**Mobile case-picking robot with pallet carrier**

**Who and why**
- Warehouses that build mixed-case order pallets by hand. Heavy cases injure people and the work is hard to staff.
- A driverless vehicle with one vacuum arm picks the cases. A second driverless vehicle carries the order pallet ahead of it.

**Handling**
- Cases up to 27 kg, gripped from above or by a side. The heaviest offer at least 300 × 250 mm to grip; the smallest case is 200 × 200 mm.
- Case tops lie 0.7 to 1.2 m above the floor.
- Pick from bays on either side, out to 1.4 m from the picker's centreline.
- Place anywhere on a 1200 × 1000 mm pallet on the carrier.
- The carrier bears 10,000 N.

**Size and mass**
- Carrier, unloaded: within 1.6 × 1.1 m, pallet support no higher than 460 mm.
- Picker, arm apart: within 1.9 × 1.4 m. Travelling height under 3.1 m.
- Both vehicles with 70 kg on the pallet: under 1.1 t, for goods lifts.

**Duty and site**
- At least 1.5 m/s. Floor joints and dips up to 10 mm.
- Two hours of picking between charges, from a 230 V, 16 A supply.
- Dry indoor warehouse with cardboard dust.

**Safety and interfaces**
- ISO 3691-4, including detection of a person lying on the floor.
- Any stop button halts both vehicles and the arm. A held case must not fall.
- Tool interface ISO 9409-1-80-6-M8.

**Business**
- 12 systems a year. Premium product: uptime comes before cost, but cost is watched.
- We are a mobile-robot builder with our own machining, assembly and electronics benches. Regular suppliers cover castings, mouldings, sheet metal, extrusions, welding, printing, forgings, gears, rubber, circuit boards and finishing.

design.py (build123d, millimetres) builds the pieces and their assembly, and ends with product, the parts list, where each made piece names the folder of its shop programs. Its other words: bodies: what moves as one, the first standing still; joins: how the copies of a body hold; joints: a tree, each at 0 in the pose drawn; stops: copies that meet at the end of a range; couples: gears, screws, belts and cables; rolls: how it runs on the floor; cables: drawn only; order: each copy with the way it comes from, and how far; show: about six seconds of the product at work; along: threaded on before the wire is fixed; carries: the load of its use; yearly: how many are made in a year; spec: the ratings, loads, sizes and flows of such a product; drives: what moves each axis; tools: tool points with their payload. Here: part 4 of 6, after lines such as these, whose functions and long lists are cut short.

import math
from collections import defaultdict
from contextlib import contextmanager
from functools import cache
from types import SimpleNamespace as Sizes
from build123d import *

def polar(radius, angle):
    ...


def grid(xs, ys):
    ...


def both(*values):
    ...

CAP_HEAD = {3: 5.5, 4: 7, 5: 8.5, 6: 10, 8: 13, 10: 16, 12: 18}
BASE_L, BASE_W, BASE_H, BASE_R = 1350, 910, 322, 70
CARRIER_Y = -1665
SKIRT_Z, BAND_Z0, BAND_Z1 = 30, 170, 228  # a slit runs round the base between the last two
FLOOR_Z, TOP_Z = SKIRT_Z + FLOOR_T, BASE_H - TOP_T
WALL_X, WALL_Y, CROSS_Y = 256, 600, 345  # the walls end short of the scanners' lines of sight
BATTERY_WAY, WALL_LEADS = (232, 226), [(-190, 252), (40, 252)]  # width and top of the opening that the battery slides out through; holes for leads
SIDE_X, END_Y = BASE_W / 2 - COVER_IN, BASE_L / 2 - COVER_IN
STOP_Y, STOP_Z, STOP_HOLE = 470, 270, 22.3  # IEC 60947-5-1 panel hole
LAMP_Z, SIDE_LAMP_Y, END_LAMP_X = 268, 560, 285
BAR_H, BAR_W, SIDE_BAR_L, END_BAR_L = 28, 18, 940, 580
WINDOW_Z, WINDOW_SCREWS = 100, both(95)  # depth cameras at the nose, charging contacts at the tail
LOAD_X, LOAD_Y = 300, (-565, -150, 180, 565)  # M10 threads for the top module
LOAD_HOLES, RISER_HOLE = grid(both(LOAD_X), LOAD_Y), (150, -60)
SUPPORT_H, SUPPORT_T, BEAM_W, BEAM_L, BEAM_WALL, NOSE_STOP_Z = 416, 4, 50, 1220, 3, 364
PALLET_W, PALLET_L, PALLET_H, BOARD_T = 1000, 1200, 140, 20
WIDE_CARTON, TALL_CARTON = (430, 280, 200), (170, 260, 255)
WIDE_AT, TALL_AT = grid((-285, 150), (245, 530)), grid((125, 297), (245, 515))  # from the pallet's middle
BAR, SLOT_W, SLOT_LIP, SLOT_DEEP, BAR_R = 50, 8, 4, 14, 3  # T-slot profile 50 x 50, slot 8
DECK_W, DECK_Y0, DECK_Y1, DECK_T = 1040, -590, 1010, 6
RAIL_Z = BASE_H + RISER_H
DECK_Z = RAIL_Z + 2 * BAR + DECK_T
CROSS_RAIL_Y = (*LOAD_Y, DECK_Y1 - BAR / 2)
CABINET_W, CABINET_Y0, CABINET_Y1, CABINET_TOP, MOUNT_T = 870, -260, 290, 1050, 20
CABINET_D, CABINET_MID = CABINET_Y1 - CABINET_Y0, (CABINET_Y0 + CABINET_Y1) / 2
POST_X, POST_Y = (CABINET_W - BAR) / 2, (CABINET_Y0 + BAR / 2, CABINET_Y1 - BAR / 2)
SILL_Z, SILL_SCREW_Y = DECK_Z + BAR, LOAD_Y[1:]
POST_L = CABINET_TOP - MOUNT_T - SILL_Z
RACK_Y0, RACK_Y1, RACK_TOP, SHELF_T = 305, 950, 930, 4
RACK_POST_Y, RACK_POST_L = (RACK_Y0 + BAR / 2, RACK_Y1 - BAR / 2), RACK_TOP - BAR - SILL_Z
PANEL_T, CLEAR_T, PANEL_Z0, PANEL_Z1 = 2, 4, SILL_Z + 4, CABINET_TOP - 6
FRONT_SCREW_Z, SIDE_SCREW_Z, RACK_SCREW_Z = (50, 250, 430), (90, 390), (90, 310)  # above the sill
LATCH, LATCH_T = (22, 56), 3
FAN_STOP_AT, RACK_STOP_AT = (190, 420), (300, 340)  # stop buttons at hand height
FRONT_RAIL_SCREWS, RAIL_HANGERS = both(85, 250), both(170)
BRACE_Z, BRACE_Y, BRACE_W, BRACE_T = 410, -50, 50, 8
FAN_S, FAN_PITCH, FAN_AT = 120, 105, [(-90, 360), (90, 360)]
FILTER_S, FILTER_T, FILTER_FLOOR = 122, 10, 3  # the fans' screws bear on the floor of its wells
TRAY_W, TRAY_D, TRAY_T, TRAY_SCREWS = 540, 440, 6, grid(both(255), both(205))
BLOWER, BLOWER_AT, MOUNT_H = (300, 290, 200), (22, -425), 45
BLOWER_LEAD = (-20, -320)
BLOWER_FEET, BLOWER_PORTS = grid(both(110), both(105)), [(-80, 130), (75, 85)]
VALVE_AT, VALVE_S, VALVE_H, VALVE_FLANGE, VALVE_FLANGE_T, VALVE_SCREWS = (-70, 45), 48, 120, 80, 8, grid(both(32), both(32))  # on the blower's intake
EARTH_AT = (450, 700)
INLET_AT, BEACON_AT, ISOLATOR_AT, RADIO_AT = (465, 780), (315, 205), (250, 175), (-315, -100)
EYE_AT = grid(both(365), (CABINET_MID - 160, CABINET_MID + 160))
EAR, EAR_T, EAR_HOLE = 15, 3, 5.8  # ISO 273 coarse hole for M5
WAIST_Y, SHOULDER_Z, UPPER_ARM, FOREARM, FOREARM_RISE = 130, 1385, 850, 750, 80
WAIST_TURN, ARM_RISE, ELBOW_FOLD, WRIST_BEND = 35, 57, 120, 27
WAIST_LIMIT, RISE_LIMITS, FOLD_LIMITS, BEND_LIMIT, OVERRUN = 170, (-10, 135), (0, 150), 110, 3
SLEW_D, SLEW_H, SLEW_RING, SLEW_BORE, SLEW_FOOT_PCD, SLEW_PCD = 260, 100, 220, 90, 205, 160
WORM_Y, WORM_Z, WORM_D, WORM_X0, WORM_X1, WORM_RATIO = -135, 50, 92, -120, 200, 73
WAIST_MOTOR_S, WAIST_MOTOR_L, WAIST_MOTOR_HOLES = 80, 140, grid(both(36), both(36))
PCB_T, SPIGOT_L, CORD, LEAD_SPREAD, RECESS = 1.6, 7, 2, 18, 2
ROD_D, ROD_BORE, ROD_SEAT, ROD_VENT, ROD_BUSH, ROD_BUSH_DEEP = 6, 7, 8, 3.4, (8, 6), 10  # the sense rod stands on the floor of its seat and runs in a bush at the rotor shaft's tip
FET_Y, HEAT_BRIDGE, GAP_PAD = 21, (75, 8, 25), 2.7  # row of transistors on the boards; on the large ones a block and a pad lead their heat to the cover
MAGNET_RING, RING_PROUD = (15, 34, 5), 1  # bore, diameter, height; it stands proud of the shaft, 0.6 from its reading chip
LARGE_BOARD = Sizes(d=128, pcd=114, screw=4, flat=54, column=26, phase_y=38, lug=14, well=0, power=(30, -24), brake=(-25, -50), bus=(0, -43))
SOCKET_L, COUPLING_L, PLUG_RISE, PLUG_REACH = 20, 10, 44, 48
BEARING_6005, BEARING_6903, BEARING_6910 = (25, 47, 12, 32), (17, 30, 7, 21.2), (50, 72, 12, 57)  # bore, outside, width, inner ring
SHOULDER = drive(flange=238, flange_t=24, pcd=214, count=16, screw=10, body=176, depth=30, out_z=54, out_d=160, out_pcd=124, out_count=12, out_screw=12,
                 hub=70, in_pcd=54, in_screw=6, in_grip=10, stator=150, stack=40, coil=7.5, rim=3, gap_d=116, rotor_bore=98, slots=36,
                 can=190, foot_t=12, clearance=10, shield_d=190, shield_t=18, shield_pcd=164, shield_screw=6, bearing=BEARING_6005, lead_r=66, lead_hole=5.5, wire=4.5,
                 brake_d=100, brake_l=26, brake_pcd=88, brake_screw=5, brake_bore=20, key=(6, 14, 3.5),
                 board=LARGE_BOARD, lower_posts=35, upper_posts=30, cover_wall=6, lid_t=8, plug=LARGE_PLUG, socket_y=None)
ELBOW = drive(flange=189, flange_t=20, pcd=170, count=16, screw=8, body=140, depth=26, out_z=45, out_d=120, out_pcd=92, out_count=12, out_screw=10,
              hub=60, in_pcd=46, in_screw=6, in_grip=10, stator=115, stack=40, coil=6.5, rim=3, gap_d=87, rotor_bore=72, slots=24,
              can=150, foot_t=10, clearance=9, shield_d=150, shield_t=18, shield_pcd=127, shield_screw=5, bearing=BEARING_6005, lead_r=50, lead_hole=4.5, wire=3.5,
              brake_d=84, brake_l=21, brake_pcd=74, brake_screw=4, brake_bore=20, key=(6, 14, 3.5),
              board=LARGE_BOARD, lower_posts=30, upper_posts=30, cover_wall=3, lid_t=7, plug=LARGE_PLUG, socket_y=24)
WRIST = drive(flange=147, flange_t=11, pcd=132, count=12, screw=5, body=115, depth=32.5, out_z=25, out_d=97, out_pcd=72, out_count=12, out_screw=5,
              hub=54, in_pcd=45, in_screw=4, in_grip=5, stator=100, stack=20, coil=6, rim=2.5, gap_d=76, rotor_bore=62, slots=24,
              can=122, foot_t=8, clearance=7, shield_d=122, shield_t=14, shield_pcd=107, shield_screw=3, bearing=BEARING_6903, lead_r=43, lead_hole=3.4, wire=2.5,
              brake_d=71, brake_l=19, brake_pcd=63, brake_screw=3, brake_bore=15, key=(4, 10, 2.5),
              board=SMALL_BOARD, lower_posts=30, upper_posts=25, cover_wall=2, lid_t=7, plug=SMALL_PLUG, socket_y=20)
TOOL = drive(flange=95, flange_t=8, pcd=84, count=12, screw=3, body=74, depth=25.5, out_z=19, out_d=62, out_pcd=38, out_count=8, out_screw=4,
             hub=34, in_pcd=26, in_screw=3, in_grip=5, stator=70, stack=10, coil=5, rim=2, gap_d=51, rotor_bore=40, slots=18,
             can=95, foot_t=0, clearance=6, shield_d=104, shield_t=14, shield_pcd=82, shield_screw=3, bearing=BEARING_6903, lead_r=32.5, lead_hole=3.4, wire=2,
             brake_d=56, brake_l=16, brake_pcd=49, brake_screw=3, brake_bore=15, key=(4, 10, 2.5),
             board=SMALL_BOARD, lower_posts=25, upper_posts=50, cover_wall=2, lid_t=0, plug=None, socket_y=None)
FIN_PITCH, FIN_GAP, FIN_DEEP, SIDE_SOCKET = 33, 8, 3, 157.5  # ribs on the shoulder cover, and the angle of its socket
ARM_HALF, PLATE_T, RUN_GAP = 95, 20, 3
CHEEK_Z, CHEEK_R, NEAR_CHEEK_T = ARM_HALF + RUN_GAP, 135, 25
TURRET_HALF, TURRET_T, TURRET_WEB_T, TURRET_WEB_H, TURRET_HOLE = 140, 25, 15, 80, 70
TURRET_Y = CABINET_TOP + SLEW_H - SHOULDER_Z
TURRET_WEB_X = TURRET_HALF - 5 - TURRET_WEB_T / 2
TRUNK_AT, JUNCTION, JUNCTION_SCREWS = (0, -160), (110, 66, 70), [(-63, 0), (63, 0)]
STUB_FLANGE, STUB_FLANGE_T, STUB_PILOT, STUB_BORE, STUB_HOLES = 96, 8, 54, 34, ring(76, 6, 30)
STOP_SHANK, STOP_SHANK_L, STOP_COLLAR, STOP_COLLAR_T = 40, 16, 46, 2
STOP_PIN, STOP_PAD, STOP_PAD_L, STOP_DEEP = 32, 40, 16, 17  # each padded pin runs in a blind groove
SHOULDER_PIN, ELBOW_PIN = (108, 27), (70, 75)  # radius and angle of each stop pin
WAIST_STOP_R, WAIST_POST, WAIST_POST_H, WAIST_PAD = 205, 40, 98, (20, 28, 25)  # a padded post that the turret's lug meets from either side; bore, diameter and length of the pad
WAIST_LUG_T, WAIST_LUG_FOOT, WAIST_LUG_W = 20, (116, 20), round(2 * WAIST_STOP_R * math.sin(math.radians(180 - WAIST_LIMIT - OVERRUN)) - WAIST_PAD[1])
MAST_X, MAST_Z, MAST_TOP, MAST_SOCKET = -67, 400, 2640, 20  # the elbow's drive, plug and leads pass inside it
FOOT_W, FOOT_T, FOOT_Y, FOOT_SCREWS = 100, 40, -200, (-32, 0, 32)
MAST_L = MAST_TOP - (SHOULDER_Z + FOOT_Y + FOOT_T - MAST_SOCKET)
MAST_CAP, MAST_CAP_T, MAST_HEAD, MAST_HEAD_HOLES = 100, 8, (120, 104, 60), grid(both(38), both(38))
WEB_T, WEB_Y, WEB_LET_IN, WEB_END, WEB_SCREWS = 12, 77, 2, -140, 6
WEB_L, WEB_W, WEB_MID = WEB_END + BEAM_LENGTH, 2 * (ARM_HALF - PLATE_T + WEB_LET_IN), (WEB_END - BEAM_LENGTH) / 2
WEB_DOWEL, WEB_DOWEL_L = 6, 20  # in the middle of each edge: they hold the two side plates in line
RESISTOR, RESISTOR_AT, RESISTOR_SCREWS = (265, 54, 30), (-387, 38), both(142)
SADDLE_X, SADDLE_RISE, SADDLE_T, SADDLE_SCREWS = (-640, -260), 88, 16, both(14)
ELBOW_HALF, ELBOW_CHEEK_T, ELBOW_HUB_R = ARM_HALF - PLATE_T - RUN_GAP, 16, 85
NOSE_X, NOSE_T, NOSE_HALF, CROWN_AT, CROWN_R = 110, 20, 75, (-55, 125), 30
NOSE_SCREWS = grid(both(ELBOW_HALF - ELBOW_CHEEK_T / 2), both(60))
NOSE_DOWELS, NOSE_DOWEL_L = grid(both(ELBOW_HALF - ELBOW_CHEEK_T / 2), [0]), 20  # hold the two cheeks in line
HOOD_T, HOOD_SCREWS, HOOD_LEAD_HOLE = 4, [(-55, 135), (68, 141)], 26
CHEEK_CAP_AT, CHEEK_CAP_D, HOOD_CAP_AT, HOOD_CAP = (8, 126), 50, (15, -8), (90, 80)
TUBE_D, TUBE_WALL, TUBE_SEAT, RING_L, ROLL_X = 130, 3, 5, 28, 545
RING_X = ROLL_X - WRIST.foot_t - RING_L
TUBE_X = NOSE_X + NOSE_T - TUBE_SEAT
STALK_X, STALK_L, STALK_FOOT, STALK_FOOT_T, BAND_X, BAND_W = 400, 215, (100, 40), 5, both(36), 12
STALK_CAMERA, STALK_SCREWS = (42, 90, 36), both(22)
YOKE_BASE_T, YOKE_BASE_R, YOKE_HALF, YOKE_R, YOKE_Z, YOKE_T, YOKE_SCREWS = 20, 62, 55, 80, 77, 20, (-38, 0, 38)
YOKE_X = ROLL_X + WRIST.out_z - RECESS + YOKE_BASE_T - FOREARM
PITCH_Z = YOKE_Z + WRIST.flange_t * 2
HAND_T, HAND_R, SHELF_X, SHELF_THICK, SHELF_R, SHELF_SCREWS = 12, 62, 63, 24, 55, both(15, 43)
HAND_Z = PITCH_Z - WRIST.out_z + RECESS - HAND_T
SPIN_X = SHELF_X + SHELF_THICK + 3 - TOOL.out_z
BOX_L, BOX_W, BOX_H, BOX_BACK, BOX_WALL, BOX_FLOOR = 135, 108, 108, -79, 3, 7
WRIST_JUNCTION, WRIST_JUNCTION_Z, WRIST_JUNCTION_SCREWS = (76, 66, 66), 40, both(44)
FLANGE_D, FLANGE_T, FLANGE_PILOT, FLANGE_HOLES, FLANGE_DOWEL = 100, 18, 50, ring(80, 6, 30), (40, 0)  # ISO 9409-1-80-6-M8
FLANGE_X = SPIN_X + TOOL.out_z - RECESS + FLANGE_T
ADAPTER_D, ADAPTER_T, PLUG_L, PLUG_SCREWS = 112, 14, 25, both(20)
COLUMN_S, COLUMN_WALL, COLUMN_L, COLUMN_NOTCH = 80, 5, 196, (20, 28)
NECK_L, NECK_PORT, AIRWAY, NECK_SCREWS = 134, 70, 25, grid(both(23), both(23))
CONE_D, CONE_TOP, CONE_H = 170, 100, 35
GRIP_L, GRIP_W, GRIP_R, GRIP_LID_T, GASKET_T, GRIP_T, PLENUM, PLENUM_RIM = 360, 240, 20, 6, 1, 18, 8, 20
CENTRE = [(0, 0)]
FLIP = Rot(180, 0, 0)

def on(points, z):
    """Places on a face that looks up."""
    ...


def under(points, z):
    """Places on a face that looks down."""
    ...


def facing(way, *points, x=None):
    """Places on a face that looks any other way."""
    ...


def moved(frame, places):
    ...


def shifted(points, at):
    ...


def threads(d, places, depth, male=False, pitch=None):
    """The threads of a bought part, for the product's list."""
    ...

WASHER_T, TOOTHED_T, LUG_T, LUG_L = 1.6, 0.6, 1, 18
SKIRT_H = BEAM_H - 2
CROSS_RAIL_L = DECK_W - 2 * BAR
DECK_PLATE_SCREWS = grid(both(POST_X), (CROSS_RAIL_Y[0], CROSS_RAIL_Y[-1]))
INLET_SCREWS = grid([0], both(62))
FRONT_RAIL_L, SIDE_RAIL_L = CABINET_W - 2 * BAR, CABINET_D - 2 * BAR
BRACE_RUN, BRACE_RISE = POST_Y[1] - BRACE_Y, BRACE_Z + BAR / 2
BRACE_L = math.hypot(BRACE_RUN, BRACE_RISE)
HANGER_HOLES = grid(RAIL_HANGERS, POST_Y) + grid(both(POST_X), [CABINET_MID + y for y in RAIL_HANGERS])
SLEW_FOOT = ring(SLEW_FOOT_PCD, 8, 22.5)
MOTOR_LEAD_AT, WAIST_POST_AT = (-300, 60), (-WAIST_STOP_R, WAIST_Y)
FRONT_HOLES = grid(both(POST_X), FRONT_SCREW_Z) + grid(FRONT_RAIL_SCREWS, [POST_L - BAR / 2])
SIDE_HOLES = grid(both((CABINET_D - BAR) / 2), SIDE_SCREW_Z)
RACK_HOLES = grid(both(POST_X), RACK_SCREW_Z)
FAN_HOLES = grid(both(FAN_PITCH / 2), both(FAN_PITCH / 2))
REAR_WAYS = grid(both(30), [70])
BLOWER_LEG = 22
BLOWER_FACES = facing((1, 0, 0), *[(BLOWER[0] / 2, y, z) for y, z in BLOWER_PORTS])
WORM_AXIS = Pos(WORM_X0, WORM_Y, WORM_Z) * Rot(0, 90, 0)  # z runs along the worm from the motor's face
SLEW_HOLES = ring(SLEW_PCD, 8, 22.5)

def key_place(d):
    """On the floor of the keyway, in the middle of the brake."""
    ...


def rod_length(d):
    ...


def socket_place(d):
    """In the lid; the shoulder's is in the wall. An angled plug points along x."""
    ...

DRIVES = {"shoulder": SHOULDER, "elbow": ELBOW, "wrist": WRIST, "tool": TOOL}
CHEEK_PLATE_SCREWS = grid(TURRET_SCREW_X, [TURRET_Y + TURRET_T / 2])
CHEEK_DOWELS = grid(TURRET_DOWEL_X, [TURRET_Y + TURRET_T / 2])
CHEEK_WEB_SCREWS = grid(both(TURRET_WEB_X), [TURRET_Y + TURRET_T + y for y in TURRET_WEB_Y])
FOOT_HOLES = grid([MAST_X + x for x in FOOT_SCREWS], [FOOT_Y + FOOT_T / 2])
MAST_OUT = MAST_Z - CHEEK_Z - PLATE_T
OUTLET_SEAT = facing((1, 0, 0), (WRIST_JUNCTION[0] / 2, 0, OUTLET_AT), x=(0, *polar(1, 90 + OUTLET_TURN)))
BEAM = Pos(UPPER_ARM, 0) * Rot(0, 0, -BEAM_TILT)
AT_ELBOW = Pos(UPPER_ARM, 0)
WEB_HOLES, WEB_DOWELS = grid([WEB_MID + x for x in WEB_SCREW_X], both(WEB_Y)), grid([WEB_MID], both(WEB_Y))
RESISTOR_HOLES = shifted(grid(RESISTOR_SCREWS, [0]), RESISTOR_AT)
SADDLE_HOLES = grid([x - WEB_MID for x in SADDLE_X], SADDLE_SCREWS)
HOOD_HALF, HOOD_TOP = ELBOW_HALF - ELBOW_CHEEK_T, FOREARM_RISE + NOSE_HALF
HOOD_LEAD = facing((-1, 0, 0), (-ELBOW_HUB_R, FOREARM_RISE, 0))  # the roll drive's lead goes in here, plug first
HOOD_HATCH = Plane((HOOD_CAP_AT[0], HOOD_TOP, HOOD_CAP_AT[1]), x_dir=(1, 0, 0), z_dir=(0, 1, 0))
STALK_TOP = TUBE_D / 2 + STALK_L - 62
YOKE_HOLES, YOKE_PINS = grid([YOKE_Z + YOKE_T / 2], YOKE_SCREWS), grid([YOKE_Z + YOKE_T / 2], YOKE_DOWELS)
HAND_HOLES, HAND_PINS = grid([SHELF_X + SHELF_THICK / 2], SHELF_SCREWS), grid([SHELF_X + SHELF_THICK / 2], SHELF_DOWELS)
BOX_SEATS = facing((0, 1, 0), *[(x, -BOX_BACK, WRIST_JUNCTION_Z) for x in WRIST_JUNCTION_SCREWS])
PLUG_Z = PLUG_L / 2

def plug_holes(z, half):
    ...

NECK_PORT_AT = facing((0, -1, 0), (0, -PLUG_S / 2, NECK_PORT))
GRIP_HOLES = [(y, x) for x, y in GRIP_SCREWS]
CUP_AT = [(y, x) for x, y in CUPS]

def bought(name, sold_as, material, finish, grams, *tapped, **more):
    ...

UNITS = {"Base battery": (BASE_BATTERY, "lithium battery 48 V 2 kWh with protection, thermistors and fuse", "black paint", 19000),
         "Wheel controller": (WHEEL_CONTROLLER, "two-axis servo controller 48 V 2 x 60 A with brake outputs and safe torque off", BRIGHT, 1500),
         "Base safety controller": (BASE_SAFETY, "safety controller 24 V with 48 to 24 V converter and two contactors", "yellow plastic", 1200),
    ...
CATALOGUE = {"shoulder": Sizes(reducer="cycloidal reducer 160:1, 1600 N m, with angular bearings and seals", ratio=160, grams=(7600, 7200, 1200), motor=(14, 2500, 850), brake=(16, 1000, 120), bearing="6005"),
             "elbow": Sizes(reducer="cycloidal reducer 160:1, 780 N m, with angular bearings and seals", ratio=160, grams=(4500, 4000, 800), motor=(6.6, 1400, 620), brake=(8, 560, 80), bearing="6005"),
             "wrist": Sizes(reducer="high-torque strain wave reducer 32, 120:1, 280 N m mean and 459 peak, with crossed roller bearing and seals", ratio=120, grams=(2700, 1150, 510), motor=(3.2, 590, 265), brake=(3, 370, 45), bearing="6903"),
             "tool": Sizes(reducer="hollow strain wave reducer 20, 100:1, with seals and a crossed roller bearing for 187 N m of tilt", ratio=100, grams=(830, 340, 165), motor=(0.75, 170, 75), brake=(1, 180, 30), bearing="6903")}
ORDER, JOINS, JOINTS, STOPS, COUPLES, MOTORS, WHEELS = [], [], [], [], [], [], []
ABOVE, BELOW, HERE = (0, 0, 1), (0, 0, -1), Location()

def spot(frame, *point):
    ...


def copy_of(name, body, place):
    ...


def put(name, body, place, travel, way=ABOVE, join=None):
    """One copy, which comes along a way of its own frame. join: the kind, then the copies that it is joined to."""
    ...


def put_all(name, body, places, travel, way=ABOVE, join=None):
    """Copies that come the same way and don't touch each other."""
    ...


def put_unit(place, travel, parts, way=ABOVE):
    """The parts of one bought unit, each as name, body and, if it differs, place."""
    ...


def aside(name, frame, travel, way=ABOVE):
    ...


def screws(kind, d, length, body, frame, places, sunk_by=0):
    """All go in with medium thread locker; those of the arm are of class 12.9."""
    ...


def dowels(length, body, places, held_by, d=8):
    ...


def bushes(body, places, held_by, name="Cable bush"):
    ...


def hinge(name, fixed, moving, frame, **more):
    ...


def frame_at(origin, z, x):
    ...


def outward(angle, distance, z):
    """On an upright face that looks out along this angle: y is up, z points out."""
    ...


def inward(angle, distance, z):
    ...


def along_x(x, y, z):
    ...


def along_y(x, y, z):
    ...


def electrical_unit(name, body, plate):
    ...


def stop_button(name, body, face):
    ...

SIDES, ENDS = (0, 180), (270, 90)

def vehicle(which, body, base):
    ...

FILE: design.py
def deck_and_cabinet(body):
    put_all("Riser", body, on(grid(both(LOAD_X), [0]), BASE_H), 50)
    with aside("deck frame", HERE, 100):
        put_all("Cross rail", body, [along_x(-CROSS_RAIL_L / 2, y, RAIL_Z + BAR) for y in CROSS_RAIL_Y], 10)
        for side in both(1):
            x = side * (DECK_W - BAR) / 2
            held = ("press", put("Deck rail", body, along_y(x, DECK_Y0, RAIL_Z + BAR) * Rot(0, 0, 90 + 90 * side), 20, (1, 0, 0)))
            screws("Cap", 10, 55, body, HERE, facing((side, 0, 0), *[(side * (DECK_W / 2 - SLOT_DEEP), y, RAIL_Z + BAR + z) for y, z in grid(CROSS_RAIL_Y, both(BAR / 2))]), SLOT_DEEP)
            put("Rail cap", body, along_y(x, DECK_Y1, RAIL_Z + BAR), 15, join=held)
            put("Rail cap", body, along_y(x, DECK_Y0, RAIL_Z + BAR) * FLIP, 15, join=held)
    deck, blower = Pos(0, 0, DECK_Z), Pos(*BLOWER_AT, DECK_Z + MOUNT_H)
    with aside("deck plate", HERE, 50):
        put_unit(blower, 10, [("Blower", body)] + [("Blower silencer", body, blower * face) for face in BLOWER_FACES])
        put_all("Rubber mount", body, moved(blower, on(BLOWER_FEET, -MOUNT_H)), 15, BELOW)
        bushes(body, under([BLOWER_LEAD], DECK_Z - DECK_T), put("Deck plate", body, Pos(0, 0, DECK_Z - DECK_T), 20, BELOW))
        screws("Cap", 8, 16, body, deck, under(shifted(BLOWER_FEET, BLOWER_AT), -DECK_T))
    put("Release valve", body, VALVE, 30)
    screws("Cap", 5, 16, body, VALVE, on(VALVE_SCREWS, VALVE_FLANGE_T))
    screws("Cap", 10, 160, body, deck, on(LOAD_HOLES, 0))
    screws("Button", 8, 35, body, deck, on(DECK_PLATE_SCREWS, 0))
    tray = Pos(0, CABINET_MID, DECK_Z)
    bushes(body, on([RISER_HOLE], DECK_Z + TRAY_T), put("Electronics tray", body, tray, 30))
    screws("Cap", 5, 12, body, tray, on(TRAY_SCREWS, TRAY_T))
    for name in ("Vision computer", "Waist servo drive", "Safety controller", "Converter", "Contactors", "Fuse block", "Branch fuses", "Output block"):
        electrical_unit(name, body, tray * Pos(0, 0, TRAY_T))
    electrical_unit("Arm battery", body, deck)
    put("Charging inlet", body, deck * Pos(*INLET_AT), 150)
    screws("Cap", 5, 8, body, deck, on(shifted(INLET_SCREWS, INLET_AT), EAR_T))
    put("Earth lug", body, deck * Pos(*EARTH_AT), 10)
    put("Toothed washer", body, deck * Pos(*EARTH_AT, LUG_T), 10)
    screws("Cap", 5, 8, body, deck, on([EARTH_AT], LUG_T + TOOTHED_T))

    rear, rack = outward(90, CABINET_Y1, SILL_Z), outward(90, RACK_Y1, SILL_Z)
    with aside("cabinet frame", HERE, 400):
        put_all("Sill", body, [along_y(x, CABINET_Y0, DECK_Z + BAR / 2) for x in both(POST_X)], 10)
        put_all("Post", body, on(grid(both(POST_X), POST_Y), SILL_Z), 20)
        screws("Cap", 10, 55, body, deck, under(grid(both(POST_X), POST_Y), SLOT_DEEP), SLOT_DEEP)
        for side in both(1):
            middle = (side * (POST_X - BAR / 2), BRACE_Y + BRACE_RUN / 2, SILL_Z + BRACE_Z - BRACE_RISE / 2)
            brace = frame_at(middle, (-side, 0, 0), (0, BRACE_RUN, BRACE_RISE))
            put("Brace", body, brace, 20)
            screws("Button", 8, 35, body, brace, on(grid(both(BRACE_L / 2), [0]), BRACE_T))
        bushes(body, moved(rear, on(REAR_WAYS, PANEL_T)), put("Rear panel", body, rear, 10))
        screws("Button", 6, 30, body, rear, on(grid(both(POST_X), FRONT_SCREW_Z), PANEL_T))
        put_all("Rack post", body, on(grid(both(POST_X), RACK_POST_Y), SILL_Z), 20)
        screws("Cap", 10, 55, body, deck, under(grid(both(POST_X), RACK_POST_Y), SLOT_DEEP), SLOT_DEEP)
    screws("Cap", 8, 70, body, HERE, on(grid(both(POST_X), SILL_SCREW_Y), SILL_Z - SLOT_DEEP), SLOT_DEEP)
    put_all("Rack rail", body, [along_y(x, RACK_Y0, RACK_TOP - BAR / 2) for x in both(POST_X)], 150, (0, 1, 0))
    put("Rack shelf", body, Pos(0, 0, RACK_TOP), 150)
    screws("Button", 10, 70, body, HERE, on(grid(both(POST_X), RACK_POST_Y), RACK_TOP + SHELF_T))
    with aside("rack panel", rack, 80):
        put("Rack panel", body, rack, 10)
        stop_button("Cabinet stop", body, rack * Pos(*RACK_STOP_AT, PANEL_T))
    screws("Button", 6, 30, body, rack, on(RACK_HOLES, PANEL_T))

    top, rails = Pos(0, 0, CABINET_TOP), CABINET_TOP - MOUNT_T - BAR / 2
    with aside("mounting plate", HERE, 120):
        plate = put("Mounting plate", body, top * Pos(0, 0, -MOUNT_T), 10)
        bushes(body, on([MOTOR_LEAD_AT], CABINET_TOP), plate)
        bushes(body, moved(SLEW_AT, under(CENTRE, -MOUNT_T)), plate, "Trunk bush")
        put_all("Front rail", body, [along_x(-FRONT_RAIL_L / 2, y, rails) for y in POST_Y], 20, (0, -1, 0))
        put_all("Side rail", body, [along_y(x, CABINET_Y0 + BAR, rails) for x in both(POST_X)], 20, (0, -1, 0))
        screws("Flat", 8, 50, body, top, on(HANGER_HOLES, 0))
        worm = SLEW_AT * WORM_AXIS
        _, wheel, shaft = put_unit(SLEW_AT, 20, [("Slew housing", body), ("Slew ring", "turret", TURRET * top), ("Slew worm", "worm", worm)])
        screws("Cap", 12, 40, body, SLEW_AT, under(SLEW_FOOT, -MOUNT_T))
        by = put_unit(worm, 50, [("Waist motor", body), ("Waist motor shaft", "worm")], BELOW)
        screws("Cap", 6, 20, body, worm, under(WAIST_MOTOR_HOLES, -10))
    screws("Flat", 10, 40, body, top, on(grid(both(POST_X), POST_Y), 0))
    hinge("waist", body, "turret", SLEW_AT, range=[WAIST_TURN - WAIST_LIMIT, WAIST_TURN + WAIST_LIMIT])
    hinge("worm", body, "worm", worm)
    COUPLES.append({"follows": "worm", "drive": "waist", "ratio": WORM_RATIO, "between": [shaft, wheel], "unit": True})
    MOTORS.append({"joint": "waist", "by": by, "rated": 280, "peak": 800, "speed": 60, "brake": True})
    put_all("Eye bolt", body, moved(top, on(EYE_AT, 0)), 25)  # they lift the arm on its plate, 220 kg, off the cabinet; the vehicle is never slung by them
    put_unit(top * Pos(*BEACON_AT), 30, [("Beacon", body), ("Beacon lens", body)])
    put("Isolator", body, top * Pos(*ISOLATOR_AT), 30)
    electrical_unit("Radio", body, top)
    screws("Button", 6, 30, body, rear, on(grid(FRONT_RAIL_SCREWS, [POST_L - BAR / 2]), PANEL_T))


def close_cabinet(body):
    """Once the turret stands: the waist's stop, and the panels."""
    top, front = Pos(0, 0, CABINET_TOP), outward(270, -CABINET_Y0, SILL_Z)
    post = put("Waist post", body, top * Pos(*WAIST_POST_AT), 20)
    ORDER.append({"put": [copy_of("Cap screw M12x40", body, top * under([WAIST_POST_AT], -MOUNT_T)[0])], "path": [[0, 0, -120], [-CABINET_W / 2, 0, 0]]})  # in through the open side
    put("Waist pad", body, top * Pos(*WAIST_POST_AT, WAIST_POST_H), 30, join=("glue", post))
    put("Front panel", body, front, 10)
    screws("Button", 6, 30, body, front, on(FRONT_HOLES, PANEL_T))
    window, fans = [Pos(0, CABINET_MID) * outward(angle, CABINET_W / 2, SILL_Z) for angle in SIDES]
    put("Window panel", body, window, 100)
    for name, holes, thickness in (("Panel latch", SIDE_HOLES[:2], LATCH_T), ("Washer", SIDE_HOLES[2:], WASHER_T)):
        put_all(name, body, moved(window, on(holes, CLEAR_T)), 10)
        screws("Button", 6, 30, body, window, on(holes, CLEAR_T + thickness))
    with aside("fan panel", fans, 100):
        put("Fan panel", body, fans, 10)
        stop_button("Cabinet stop", body, fans * Pos(*FAN_STOP_AT, PANEL_T))
        put_all("Fan", body, moved(fans, under(FAN_AT, 0)), 20)
        put_all("Fan filter", body, moved(fans, on(FAN_AT, PANEL_T)), 20)
        screws("Button", 4, 12, body, fans, on([hole for at in FAN_AT for hole in shifted(FAN_HOLES, at)], PANEL_T + FILTER_FLOOR), FILTER_T - FILTER_FLOOR)
    screws("Button", 6, 30, body, fans, on(SIDE_HOLES, PANEL_T))

def pallet_support(body, base):
    with aside("pallet support", base, 100):
        plate = put("Support plate", body, base * Pos(0, 0, SUPPORT_H - SUPPORT_T), 10)
        put_all("Support beam", body, moved(base, on(grid((-LOAD_X, 0, LOAD_X), [0]), BASE_H)), 20, BELOW, ("weld", plate))
        middle = SUPPORT_H - SUPPORT_T - SKIRT_H / 2
        for angle in ENDS:
            put("Support skirt", body, base * inward(angle, BASE_L / 2 - 2, middle), 100, (0, -1, 0), ("weld", plate))
        for angle in ENDS:
            stop_button("Nose stop", body, base * outward(angle, BASE_L / 2 - 2, NOSE_STOP_Z))
    screws("Cap", 10, 12, body, base, on(LOAD_HOLES, BASE_H + BEAM_WALL))
    top = base * Pos(0, 0, SUPPORT_H + PALLET_H)
    pallet = put("Pallet", body, base * Pos(0, 0, SUPPORT_H), 50, join=("rests", plate))
    lower = [put("Wide carton", body, top * Pos(x, y), 250, join=("rests", pallet)) for x, y in WIDE_AT]
    for k, (x, y) in enumerate(TALL_AT):
        put("Tall carton", body, top * Pos(x, y, WIDE_CARTON[2]), 300, join=("rests", lower[2 + k % 2]))


# ---------------------------------------------------------------- frames of the arm's links
CARRIER, SLEW_AT = Pos(0, CARRIER_Y), Pos(0, WAIST_Y, CABINET_TOP)
VALVE = Pos(*BLOWER_AT, DECK_Z + MOUNT_H + BLOWER_LEG + BLOWER[2]) * Pos(*VALVE_AT)
TURRET = Pos(0, WAIST_Y) * Rot(0, 0, -90 - WAIST_TURN)
AT_SHOULDER = TURRET * frame_at((0, 0, SHOULDER_Z), (0, -1, 0), (1, 0, 0))
UPPER = AT_SHOULDER * Rot(0, 0, ARM_RISE)
FORE = UPPER * AT_ELBOW * Rot(0, 0, -ELBOW_FOLD)
TUBE = FORE * frame_at((0, FOREARM_RISE, 0), (1, 0, 0), (0, 0, -1))
YOKE = FORE * Pos(FOREARM, FOREARM_RISE)
HAND = YOKE * Rot(0, 0, -WRIST_BEND)
GRIPPER = HAND * frame_at((FLANGE_X, 0, 0), (-1, 0, 0), (0, 0, 1))
FOOT = AT_SHOULDER * frame_at((MAST_X, FOOT_Y, CHEEK_Z + PLATE_T), (0, 1, 0), (-1, 0, 0))
STALK = FORE * frame_at((STALK_X, FOREARM_RISE, 0), (0, 1, 0), (1, 0, 0))
WRIST_BOX_X = SPIN_X - TOOL.rim_at - WRIST_JUNCTION_Z
WRIST_JUNCTION_AT = HAND * frame_at((WRIST_BOX_X, BOX_BACK, 0), (0, -1, 0), BELOW)
OUTLET = WRIST_JUNCTION_AT * OUTLET_SEAT[0]

# Each joint drive: its size, the links that it lies between, the frame of its housing and of its output, and its ratings in N m and degrees a second
SHOULDER_SEAT, ELBOW_SEAT, PITCH_SEAT = Pos(0, 0, -CHEEK_Z - NEAR_CHEEK_T - SHOULDER.flange_t), Pos(0, 0, ARM_HALF + ELBOW.flange_t) * FLIP, Pos(0, 0, PITCH_Z) * FLIP
ROLL_SEAT, SPIN_SEAT = TUBE * Pos(0, 0, ROLL_X), HAND * frame_at((SPIN_X, 0, 0), (1, 0, 0), (0, 0, -1))
AXES = {"shoulder": ("shoulder", "turret", "upper arm", AT_SHOULDER * SHOULDER_SEAT, UPPER * SHOULDER_SEAT, 1600, 4000, 50),
        "elbow": ("elbow", "upper arm", "forearm", UPPER * AT_ELBOW * ELBOW_SEAT, FORE * ELBOW_SEAT, 780, 1950, 60),
        "wrist roll": ("wrist", "forearm", "yoke", ROLL_SEAT, ROLL_SEAT, 260, 450, 100),
        "wrist pitch": ("wrist", "yoke", "hand", YOKE * PITCH_SEAT, HAND * PITCH_SEAT, 260, 450, 100),
        "tool roll": ("tool", "hand", "gripper", SPIN_SEAT, SPIN_SEAT, 40, 82, 120)}
RANGES = {"shoulder": [limit - ARM_RISE for limit in RISE_LIMITS], "elbow": [limit - ELBOW_FOLD for limit in FOLD_LIMITS], "wrist roll": both(180),
          "wrist pitch": [limit - WRIST_BEND for limit in both(BEND_LIMIT)], "tool roll": both(180)}


def standoffs(d, length, body, places):
    name = f"Standoff M{d}x{length}"
    bought(name, f"brass board spacer M{d}, {length} long, stud and socket", "brass", "brass", round(0.006 * CAP_HEAD[d] ** 2 * length, 1),
           threads(d, on(CENTRE, 0), 2 * d, male=True), threads(d, on(CENTRE, length), 3 * d))
    put_all(name, body, places, 3 * d)


def joint_drive(joint, travel, way=BELOW):
    """Builds a drive on the bench, from the reducer back to the cover, and puts it on its link."""
    size, fixed, moving, at, turned, rated, peak, speed = AXES[joint]
    d, data, name, rotor = DRIVES[size], CATALOGUE[size], size.title(), f"{joint} rotor"
    stack, back, (width, length, _) = at * Pos(0, 0, -d.stack_at - d.stack), at * Pos(0, 0, -d.brake_at), d.key
    with aside(f"{joint} drive", at, travel, way):
        _, output, hub = put_unit(at, 10, [(f"{name} reducer", fixed), (f"{name} reducer output", moving, turned), (f"{name} reducer input", rotor)])
        housing = put(f"{name} motor housing", fixed, at, d.hub_end + 5, BELOW)
        stator = put(f"{name} stator", fixed, stack, d.stack + 25, BELOW, ("glue", housing))
        with aside(f"{joint} rotor", at, d.stack + 35, BELOW):
            shaft = put(f"{name} rotor shaft", rotor, at, 10)
            put("Rod bush", rotor, at * Pos(0, 0, ROD_BUSH_DEEP - d.shaft_end) * FLIP, ROD_BUSH_DEEP + 2, join=("press", shaft))
            magnets = put(f"{name} rotor", rotor, stack, d.shaft_end - d.hub_end, BELOW, ("glue", shaft))
        screws("Cap", d.in_screw, d.stack + 5 + d.in_grip, rotor, at, under(d.input_holes, -d.drum_end))
        shield = put(f"{name} end shield", fixed, at, d.shield_t + d.lower_posts + 5, BELOW)
        screws("Cap", d.shield_screw, (d.shield_t + 7) // 5 * 5, fixed, back, under(d.shield_holes, 0))
        inner, _ = put_unit(at * Pos(0, 0, -d.bearing_end), d.lower_posts + 15, [(f"Bearing {data.bearing} inner ring", rotor), (f"Bearing {data.bearing} outer ring", fixed)], BELOW)
        JOINS.append([inner, shaft, "press"])
        bought(f"Key {width}x{length}", f"parallel key DIN 6885 A {width} x {width} x {length}", "steel", "steel", round(0.007 * width**2 * length, 1))
        put(f"Key {width}x{length}", rotor, at * key_place(d), 10, join=("press", shaft))
        put_unit(back * Rot(0, 180, 0), d.lower_posts + 5, [(f"{name} brake", fixed), (f"{name} brake disc", rotor, back * FLIP)])
        screws("Cap", d.brake_screw, (d.brake_l + 11) // 5 * 5, fixed, back, under(d.brake_holes, -d.brake_l))
        put("Encoder ring", rotor, at * Pos(0, 0, -d.shaft_end - RING_PROUD), 10, BELOW, ("glue", shaft))
        standoffs(d.board.screw, d.lower_posts, fixed, moved(back, under(d.post_holes, 0)))
        put("Large driver board" if d.board is LARGE_BOARD else "Small driver board", fixed, at * Pos(0, 0, -d.board_at) * FLIP, 20)
        standoffs(d.board.screw, d.upper_posts, fixed, moved(at, under(d.post_holes, -d.board_at - PCB_T)))
        put(f"{name} seal", fixed, at * Pos(0, 0, -d.rim_at - 3.35), d.lid_at - d.rim_at + 5, BELOW)
        if d.lid_t:
            with aside(f"{joint} cover", at, d.lid_at - d.rim_at + 5, BELOW):
                cover, bridge = put(f"{name} cover", fixed, at, 10), at * Pos(0, -FET_Y, -d.lid_at)
                if d.board is LARGE_BOARD:
                    block = put("Heat bridge", fixed, bridge, 80, join=("glue", cover))
                    put("Gap pad", fixed, bridge * Pos(0, 0, HEAT_BRIDGE[2]), 60, join=("glue", block))
                put(f"{d.plug.name} socket", fixed, at * socket_place(d), 10)
        else:
            box = at * Pos(0, 0, -d.rim_at) * FLIP
            with aside("wrist box", box, BOX_H):
                put_all("Insert", fixed, moved(box, BOX_SEATS), 12, join=("press", put("Wrist box", fixed, box, 10)))  # the knurled inserts are melted in
                put("Wrist junction box", fixed, WRIST_JUNCTION_AT, 20)
                screws("Cap", 5, 10, fixed, WRIST_JUNCTION_AT, on(grid(WRIST_JUNCTION_SCREWS, [0]), EAR_T))
                put("Conduit elbow", fixed, OUTLET, 20)
        screws("Cap", d.board.screw, 2 * d.board.screw + 4, fixed, at, under(d.post_holes, -d.lid_end + FIN_DEEP if d.lid_t else -d.lid_at - 4))
        if d.socket_y:
            put(f"{d.plug.name} plug", fixed, at * socket_place(d), COUPLING_L + 2)
    hinge(joint, fixed, moving, at, range=RANGES[joint])
    hinge(rotor, fixed, rotor, at)
    COUPLES.append({"follows": rotor, "drive": joint, "ratio": -data.ratio, "between": [hub, output], "unit": True})
    MOTORS.append({"joint": joint, "by": [stator, magnets], "rated": rated, "peak": peak, "speed": speed, "brake": True})
    return at


def sense_rod(joint, link):
    """Bonds the rod on the floor of its seat in a link, which then goes on along the whole rod."""
    size, _, moving, _, turned, *_ = AXES[joint]
    tip = turned * Pos(0, 0, -DRIVES[size].shaft_end)
    rod = put(f"{size.title()} sense rod", moving, tip * Pos(0, 0, 3), ROD_SEAT + 5, BELOW, ("glue", link))
    put("Encoder magnet", moving, tip, 10, BELOW, ("glue", rod))


def bolt_output(joint, grip, length):
    """Bolts a link to a reducer's output."""
    size, _, moving, _, turned, *_ = AXES[joint]
    d = DRIVES[size]
    screws("Cap", d.out_screw, length, moving, turned, on(d.output_holes, d.out_z + grip))


def far_bearing(seat_face, outer_body, inner_body, plate):
    _, outer = put_unit(seat_face * Pos(0, 0, -BEARING_6910[2]), 20, [("Bearing 6910 inner ring", inner_body), ("Bearing 6910 outer ring", outer_body)])
    JOINS.append([outer, plate, "press"])


def stub_axle(body, face, bearing):
    put("Stub axle", body, face, 45, join=("glue", f"Bearing 6910 inner ring-{bearing}"))
    screws("Cap", 6, 25, body, face, on(STUB_HOLES, STUB_FLANGE_T))


def stop_pin(body, face, plate):
    pin = put("Stop pin", body, face, STOP_SHANK_L + 2, join=("press", plate))
    put("Stop pad", body, face * Pos(0, 0, STOP_COLLAR_T), STOP_PAD_L + 2, join=("glue", pin))


def junction_box(name, body, face):
    put(name, body, face, 30)
    screws("Cap", 5, 10, body, face, on(JUNCTION_SCREWS, EAR_T))


def turret(body):
    bed, near = TURRET * Pos(0, 0, CABINET_TOP + SLEW_H), AT_SHOULDER * Pos(0, 0, -CHEEK_Z - NEAR_CHEEK_T)
    plate = put("Turret plate", body, bed, 30)
    screws("Cap", 12, 45, body, bed, on(SLEW_HOLES, TURRET_T))
    bushes(body, moved(bed, on(CENTRE, TURRET_T)), plate, "Trunk bush")
    dowels(30, body, moved(AT_SHOULDER, under(CHEEK_DOWELS, 12 - CHEEK_Z)), plate)
    dowels(30, body, moved(AT_SHOULDER, on(CHEEK_DOWELS, CHEEK_Z - 12)), plate)
    bushes(body, moved(near, on([TRUNK_AT], NEAR_CHEEK_T)), put("Drive cheek", body, near, 30, BELOW))
    put("Waist lug", body, near * frame_at((0, TURRET_Y + (TURRET_T - WAIST_LUG_T) / 2, 0), (0, 1, 0), (1, 0, 0)), 30, (0, 1, 0))
    screws("Cap", 10, 60, body, near, under(CHEEK_PLATE_SCREWS[:2], -WAIST_LUG_FOOT[1]))
    screws("Cap", 10, 40, body, near, under(CHEEK_PLATE_SCREWS[2:], 0))
    put_all("Turret web", body, [AT_SHOULDER * frame_at((x - TURRET_WEB_T / 2, TURRET_Y + TURRET_T, 0), (1, 0, 0), BELOW) for x in both(TURRET_WEB_X)], 100, (0, 1, 0))
    screws("Cap", 8, 40, body, near, under(CHEEK_WEB_SCREWS, 0))
    at = joint_drive("shoulder", 60)
    screws("Cap", 10, 55, body, at, under(SHOULDER.flange_holes, -SHOULDER.foot_t))
    put("Large plug", body, at * socket_place(SHOULDER), COUPLING_L + 2)
    junction_box("Junction box", body, near * Pos(*TRUNK_AT) * FLIP)


def upper_arm(body):
    near, far, beam = UPPER * Pos(0, 0, -ARM_HALF), UPPER * Pos(0, 0, ARM_HALF - PLATE_T), UPPER * BEAM
    top, bottom = [beam * frame_at((WEB_MID, side * (WEB_Y - WEB_T / 2), 0), (0, side, 0), (1, 0, 0)) for side in (1, -1)]

    def web(name, place):
        with aside(name.lower(), UPPER, 20):
            held_by = put(name, body, place, 10)
            for side in both(1):
                dowels(WEB_DOWEL_L, body, moved(place, facing((0, side, 0), (0, side * (WEB_W - WEB_DOWEL_L) / 2, WEB_T / 2))), held_by, WEB_DOWEL)

    with aside("upper arm", UPPER, rod_length(SHOULDER) + 5):
        sense_rod("shoulder", put("Shoulder plate", body, near, 10))
        web("Top web", top)
        put_all("Saddle", body, moved(top, on([(x - WEB_MID, 0) for x in SADDLE_X], WEB_T)), 20)
        put_all("Tapping screw", body, moved(top, under(SADDLE_HOLES, WEB_T / 2)), 27)
        web("Bottom web", bottom)
        screws("Cap", 6, 25, body, beam, under(WEB_HOLES, 6.5 - ARM_HALF))
        put("Braking resistor", body, beam * Pos(*RESISTOR_AT, -ARM_HALF) * FLIP, 20)
        screws("Cap", 5, 10, body, beam, under(RESISTOR_HOLES, -ARM_HALF - EAR_T))
    bolt_output("shoulder", PLATE_T - RECESS, 40)
    with aside("elbow", UPPER, 200):
        plate = put("Elbow plate", body, far, 10)
        far_bearing(UPPER * Pos(0, 0, ARM_HALF), body, "turret", plate)
        stop_pin(body, far * Pos(*polar(*SHOULDER_PIN), PLATE_T), plate)
        screws("Cap", 8, 45, body, joint_drive("elbow", 50), under(ELBOW.flange_holes, -ELBOW.foot_t))
        forearm("forearm")
    screws("Cap", 6, 25, body, beam, on(WEB_HOLES, ARM_HALF - 6.5))
    stub_axle(body, near * AT_ELBOW * FLIP, 2)


def forearm(body):
    near = FORE * Pos(0, 0, -ELBOW_HALF)
    with aside("elbow drive cheek", FORE, rod_length(ELBOW) + 5, BELOW):
        driven = put("Elbow drive cheek", body, FORE * Pos(0, 0, HOOD_HALF), 10)
        sense_rod("elbow", driven)
    bolt_output("elbow", ELBOW_CHEEK_T - RECESS, 30)
    hood = put("Elbow hood", body, FORE, 30, BELOW)
    bushes(body, moved(FORE, HOOD_LEAD), hood, "Split grommet")
    put("Hood cap", body, FORE * Location(HOOD_HATCH), 20, join=("glue", hood))
    cheek = put("Elbow bearing cheek", body, near, 20, BELOW)
    put_all("Tapping screw", body, moved(FORE, on(HOOD_SCREWS, ELBOW_HALF)), 27)
    put_all("Tapping screw", body, moved(FORE, under(HOOD_SCREWS, -ELBOW_HALF)), 27)
    far_bearing(near * FLIP, body, "upper arm", cheek)
    stop_pin(body, near * Pos(*polar(*ELBOW_PIN)) * FLIP, cheek)
    put("Cheek cap", body, near * Pos(*CHEEK_CAP_AT) * FLIP, 15, join=("glue", cheek))
    for at, held_by in zip(NOSE_DOWELS, (driven, cheek)):
        dowels(NOSE_DOWEL_L, body, [TUBE * Pos(*at, NOSE_X - NOSE_DOWEL_L / 2)], held_by)
    with aside("forearm tube", TUBE, 40):
        nose = put("Nose plate", body, TUBE * Pos(0, 0, NOSE_X), 10)
        tube = put("Forearm tube", body, TUBE * Pos(0, 0, TUBE_X), 20, join=("weld", nose))
        put("Forearm ring", body, TUBE * Pos(0, 0, RING_X), 20, join=("weld", tube))
    screws("Cap", 8, 35, body, TUBE, on(NOSE_SCREWS, NOSE_X + NOSE_T))


def far_cheek_and_mast(body):
    far, head = AT_SHOULDER * Pos(0, 0, CHEEK_Z), FOOT * Pos(0, MAST_OUT, FOOT_T - MAST_SOCKET + MAST_L)
    with aside("far cheek", far, 60):
        put("Bearing cheek", body, far, 10)
        put("Mast foot", body, FOOT, 20, (0, 1, 0))
        screws("Cap", 10, 40, body, far, under(FOOT_HOLES, 0))
    screws("Cap", 10, 35, body, far, on(CHEEK_PLATE_SCREWS, PLATE_T))
    screws("Cap", 8, 35, body, far, on(CHEEK_WEB_SCREWS, PLATE_T))
    stub_axle(body, far * Pos(0, 0, PLATE_T), 1)
    junction_box("Mast junction box", body, FOOT * Pos(0, MAST_OUT / 2, FOOT_T) * Rot(0, 0, 90))
    with aside("mast", FOOT, 30):
        put("Mast", body, FOOT * Pos(0, MAST_OUT, FOOT_T - MAST_SOCKET), 10)
        put("Mast cap", body, head, 20)
        screws("Flat", 10, 30, body, head, on(CENTRE, MAST_CAP_T))
        put("Mast camera", body, head * Pos(0, 0, MAST_CAP_T) * Rot(0, 0, 180), 20)
        screws("Cap", 5, 16, body, head, under(MAST_HEAD_HOLES, 0))
    screws("Cap", 10, 40, body, FOOT, under([(0, MAST_OUT)], 0))


def wrist():
    screws("Cap", 5, 30, "forearm", joint_drive("wrist roll", 240, ABOVE), on(WRIST.flange_holes, WRIST.flange_t))
    base = YOKE * frame_at((YOKE_X, 0, 0), (-1, 0, 0), ABOVE)
    with aside("yoke base", base, rod_length(WRIST) + 5, BELOW):
        sense_rod("wrist roll", put("Yoke base", "yoke", base, 10))
    bolt_output("wrist roll", YOKE_BASE_T - RECESS - 5.5, 20)
    shelf = HAND * frame_at((SHELF_X + SHELF_THICK, 0, 0), (-1, 0, 0), ABOVE)
    with aside("wrist", YOKE, 200, (1, 0, 0)):
        dowels(30, "yoke", moved(base, on(YOKE_PINS, -15)), put("Yoke arm", "yoke", YOKE * Pos(0, 0, YOKE_Z), 10))
        screws("Cap", 5, 30, "yoke", joint_drive("wrist pitch", 40), under(WRIST.flange_holes, -WRIST.foot_t))
        with aside("hand", HAND, rod_length(WRIST) + 5, BELOW):
            dowels(24, "hand", moved(HAND, on(HAND_PINS, HAND_Z - HAND_T)), put("Hand shelf", "hand", shelf, 10))
            plate = put("Hand plate", "hand", HAND * Pos(0, 0, HAND_Z), 20)
            screws("Cap", 6, 16, "hand", HAND, on(HAND_HOLES, HAND_Z + HAND_T - 6.5))
            sense_rod("wrist pitch", plate)
        bolt_output("wrist pitch", HAND_T - RECESS, 16)
        joint_drive("tool roll", 200)
        screws("Cap", 3, 20, "hand", shelf, under(TOOL.flange_holes, 3))
        with aside("tool flange", GRIPPER, rod_length(TOOL) + 5, BELOW):
            flange = put("Tool flange", "gripper", GRIPPER, 10)
            dowels(16, "gripper", moved(GRIPPER, under([FLANGE_DOWEL], 8)), flange)
            sense_rod("tool roll", flange)
        bolt_output("tool roll", FLANGE_T - RECESS - 10.5, 12)
    screws("Cap", 8, 35, "yoke", base, on(YOKE_HOLES, YOKE_BASE_T))
    with aside("camera stalk", STALK, 30):
        stalk = put("Camera stalk", "forearm", STALK, 10)
        put("Stalk camera", "forearm", STALK * Pos(0, 0, STALK_TOP), 20)
        screws("Cap", 4, 12, "forearm", STALK, under(grid([0], STALK_SCREWS), STALK_TOP - 5))
    for x in BAND_X:
        band = copy_of("Band clamp", "forearm", TUBE * Pos(0, 0, STALK_X + x))
        ORDER.append({"put": [band], "in_place": "opened"})
        JOINS.extend([band, other, "clamp"] for other in (stalk, "Forearm tube-1"))


COLUMN_Z = -ADAPTER_T - COLUMN_L
NECK_Z = COLUMN_Z + PLUG_L - NECK_L
LID_Z = NECK_Z - CONE_H - GRIP_LID_T
CUP_Z = LID_Z - GASKET_T - GRIP_T


def gripper(body):
    neck, lid, plate = GRIPPER * Pos(0, 0, NECK_Z), GRIPPER * Pos(0, 0, LID_Z), GRIPPER * Pos(0, 0, CUP_Z)
    put("Tool adapter", body, GRIPPER, 30, BELOW)
    screws("Cap", 8, 20, body, GRIPPER, under(FLANGE_HOLES, 8 - ADAPTER_T), PLUG_L + 8)
    with aside("gripper", GRIPPER, 40, BELOW):
        put("Tool neck", body, neck, 10)
        put("Hose tail", body, neck * NECK_PORT_AT[0], 20)
        put("Gripper hub", body, lid * Pos(0, 0, GRIP_LID_T), 20, BELOW)  # both its faces go on with flange sealant
        put("Gripper lid", body, lid, 20, BELOW)
        screws("Cap", 8, 55, body, lid, under(NECK_SCREWS, 0))
        put("Gripper gasket", body, lid * Pos(0, 0, -GASKET_T), 20, BELOW)
        put("Cup plate", body, plate, 20, BELOW)
        screws("Cap", 5, 16, body, lid, on(GRIP_HOLES, GRIP_LID_T))
        for place in moved(plate, on(CUP_AT, 0)):
            put_unit(place, 12, [("Cup fitting", body), ("Suction cup", body)], BELOW)
        put("Tool column", body, GRIPPER * Pos(0, 0, COLUMN_Z), 40)
        for k in (0, 2):
            screws("Flat", 6, 16, body, GRIPPER, plug_holes(COLUMN_Z + PLUG_Z, COLUMN_S / 2)[k:k + 2])
    for k in (0, 2):
        screws("Flat", 6, 16, body, GRIPPER, plug_holes(-ADAPTER_T - PLUG_Z, COLUMN_S / 2)[k:k + 2])


vehicle("picker", "chassis", HERE)
deck_and_cabinet("chassis")
turret("turret")
upper_arm("upper arm")
far_cheek_and_mast("turret")
close_cabinet("chassis")
wrist()
gripper("gripper")
vehicle("carrier", "carrier", CARRIER)
pallet_support("carrier", CARRIER)
JOINTS.append({"name": "carrier", "type": "turn-slide", "on": "chassis", "moves": "carrier", "at": spot(CARRIER, 0, 0, 0), "axis": [0, -1, 0], "about": [0, 0, 1],
               "range": {"slide": [-250, 1000], "turn": both(180)}})


# ================================================================ leads and hose
CABLES = []
LEAD, PALE = "black rubber", "#dcc9bd plastic"


def via(body, frame, *points):
    return [(body, Vector(spot(frame, *point))) for point in points]


def cable(d, *stretches, finish=LEAD):
    """A lead through the points of each stretch; at each it heads midway between its neighbours."""
    bodies, points = zip(*[point for stretch in stretches for point in stretch])
    legs = [(b - a).normalized() for a, b in zip(points, points[1:])]
    ways = [(a + b).normalized() for a, b in zip(legs[:1] + legs, legs + legs[-1:])]
    CABLES.append({"d": d, "finish": finish, "through": [[body, list(point), [round(value, 3) for value in way]] for body, point, way in zip(bodies, points, ways)]})


def plug(name, plate, x, body="chassis"):
    """The way up from a socket of an electrical unit, x along its row."""
    unit = UNITS[name][0]
    (_, width, height), (x0, y0) = unit.size, unit.at
    return via(body, plate, *[(x0 + x, y0 + 14 - width / 2, height + z) for z in (0, 15)])


def link(d, plate, start, end, *between, finish=LEAD, body="chassis"):
    """From the socket of one unit to that of another, each as name and place in the row."""
    cable(d, plug(start[0], plate, start[1], body), *between, plug(end[0], plate, end[1], body)[::-1], finish=finish)


def strap(body, a, b, along):
    """A tie round two runs that lie side by side, each as its middle and diameter."""
    (a, d_a), (b, d_b) = a, b
    frame = frame_at(a, along, (b - a) - along * (b - a).dot(along))
    span = (frame.inverse() * Pos(b)).position.X
    loop = [(*polar(d_a / 2 + 3, angle), 0) for angle in range(90, 271, 45)] + [(*shifted([polar(d_b / 2 + 3, angle)], (span, 0))[0], 0) for angle in range(-90, 91, 45)]
    cable(6, via(body, frame, *loop, loop[0]), finish="#d8d4d0 plastic")


def vehicle_leads(which, body, base):
    """Whatever passes the level of the scanners' beams does so inboard of their axes. Gives the way to the riser."""
    floor, battery, drives, safety, radio, computer = base * Pos(0, 0, FLOOR_Z), "Base battery", "Wheel controller", "Base safety controller", "Safety radio", "Navigation computer"
    bar_z, red = BAND_Z1 - BAR_H / 2, "orange rubber"

    def run(*points):
        return via(body, base, *points)

    def out_of(name, x):
        return plug(name, floor, x, body)

    def aft(x):
        """From the nose bay over the battery into the stern bay."""
        return run((x, -CROSS_Y, 225), (x, -100, 250), (x, 110, 275), (x, 280, 268), (x, CROSS_Y, 238))

    link(12, floor, (battery, 60), (safety, -20), run((62, 80, 285), (90, -CROSS_Y, 230), (112, -520, 205)), finish=red, body=body)
    link(12, floor, (safety, -45), (drives, 85), run((35, -566, 180)), finish=red, body=body)
    link(5, floor, (safety, 0), (drives, 60), run((45, -550, 200)), body=body)
    link(5, floor, (safety, -32), (radio, 20), run((95, -530, 165), (60, -440, 135)), body=body)
    link(5, floor, (safety, 15), (computer, 80), run((145, -500, 195)), aft(120), run((100, 385, 165), (84, 420, 138)), body=body)
    link(5, floor, (drives, 35), (computer, -80), run((-85, -500, 180)), aft(-120), run((-100, 385, 165), (-84, 420, 138)), body=body)
    for side, hand in ((1, "left"), (-1, "right")):
        cable(12, out_of(drives, -30 + 30 * side), run((-125 + 40 * side, -500, 170), (side * 50 - 30, -CROSS_Y, 190), (side * 62, -60, 215)), via(f"{which} {hand} bogie", base, (side * 60, 0, 165), (side * 60, 0, 149)))
    cable(10, out_of(battery, -40), run((-40, 175, 285), (-30, 280, 270), (-20, CROSS_Y, 244), (0, 540, 205), (0, 585, 140), (0, END_Y - 50, WINDOW_Z), (0, END_Y - 26, WINDOW_Z)), finish=red)
    cable(5, out_of(computer, -55), run((-60, 420, 138), (-70, 385, 165)), aft(-70)[::-1], run((5, -500, 160), (10, -590, 135), (0, 45 - END_Y, WINDOW_Z + 5), (0, 26 - END_Y, WINDOW_Z)))
    release = [run((x, 540, STOP_Z - 5), (x, END_Y - 40, STOP_Z)) for x in both(4)]
    cable(4, out_of(battery, 10), run((10, 175, 262), (8, CROSS_Y, 244)), release[1])
    cable(4, out_of(drives, 15), run((-100, -500, 190)), aft(-95), release[0])
    ways = {(1, -1): (185, -260, 240), (-1, -1): (0, -260, 245), (1, 1): (185, -100, 262), (-1, 1): (0, -100, 268)}
    for (sx, sy), way in ways.items():  # to the four corners: stop button, lamps, light bars and scanner
        (y, z), x = WALL_LEADS[sy > 0], 40 + 5 * sx + 10 * sy
        start = out_of(safety, x) + run((125 + x, -500, 190), (110 + x, -CROSS_Y, 215), way, *[(sx * (WALL_X + out), y, z) for out in (-30, 6, 35)], (sx * 330, y + sy * 60, 262))
        cable(5, start, run((sx * 330, sy * 420, STOP_Z), (sx * (SIDE_X - 70), sy * STOP_Y, STOP_Z), (sx * (SIDE_X - 40), sy * STOP_Y, STOP_Z)))
        if sx != sy:
            cable(5, run((sx * (SIDE_X - 40), sy * STOP_Y, STOP_Z), (sx * 370, sy * 475, 266), (sx * 355, sy * 530, 262), (sx * 364, sy * 562, 262)))
        side_lamp, end_lamp = (sx * BASE_W / 2, sy * SIDE_LAMP_Y, LAMP_Z), (sx * END_LAMP_X, sy * END_Y, LAMP_Z)
        cable(3, run((sx * (SIDE_X - 40), sy * STOP_Y, STOP_Z - 6), (sx * 385, sy * 490, 250), (sx * 400, sy * 530, 255), (sx * 430, side_lamp[1], LAMP_Z), side_lamp))
        cable(3, run((sx * (SIDE_X - 40), sy * STOP_Y, STOP_Z + 6), (sx * 330, sy * 500, 280), (end_lamp[0], sy * 620, LAMP_Z), end_lamp))
        if sx == sy:
            cable(3, run((sx * (SIDE_X - 40), sy * STOP_Y, STOP_Z - 6), (sx * 372, sy * 430, 248), (sx * 362, sy * 370, 225), (sx * 390, sy * 345, bar_z), (sx * (SIDE_X - 2 - BAR_W), sy * 340, bar_z)))
            cable(3, run((sx * (SIDE_X - 40), sy * STOP_Y, STOP_Z - 6), (sx * 330, sy * 520, 250), (sx * 295, sy * 570, 225), (sx * 282, sy * 605, bar_z), (sx * 280, sy * (END_Y - 2 - BAR_W), bar_z)))
    return out_of(safety, -8) + run((130, -500, 205), (135, -CROSS_Y, 225), (RISER_HOLE[0], -130, 245), (*RISER_HOLE, 290), (*RISER_HOLE, BASE_H + 8))
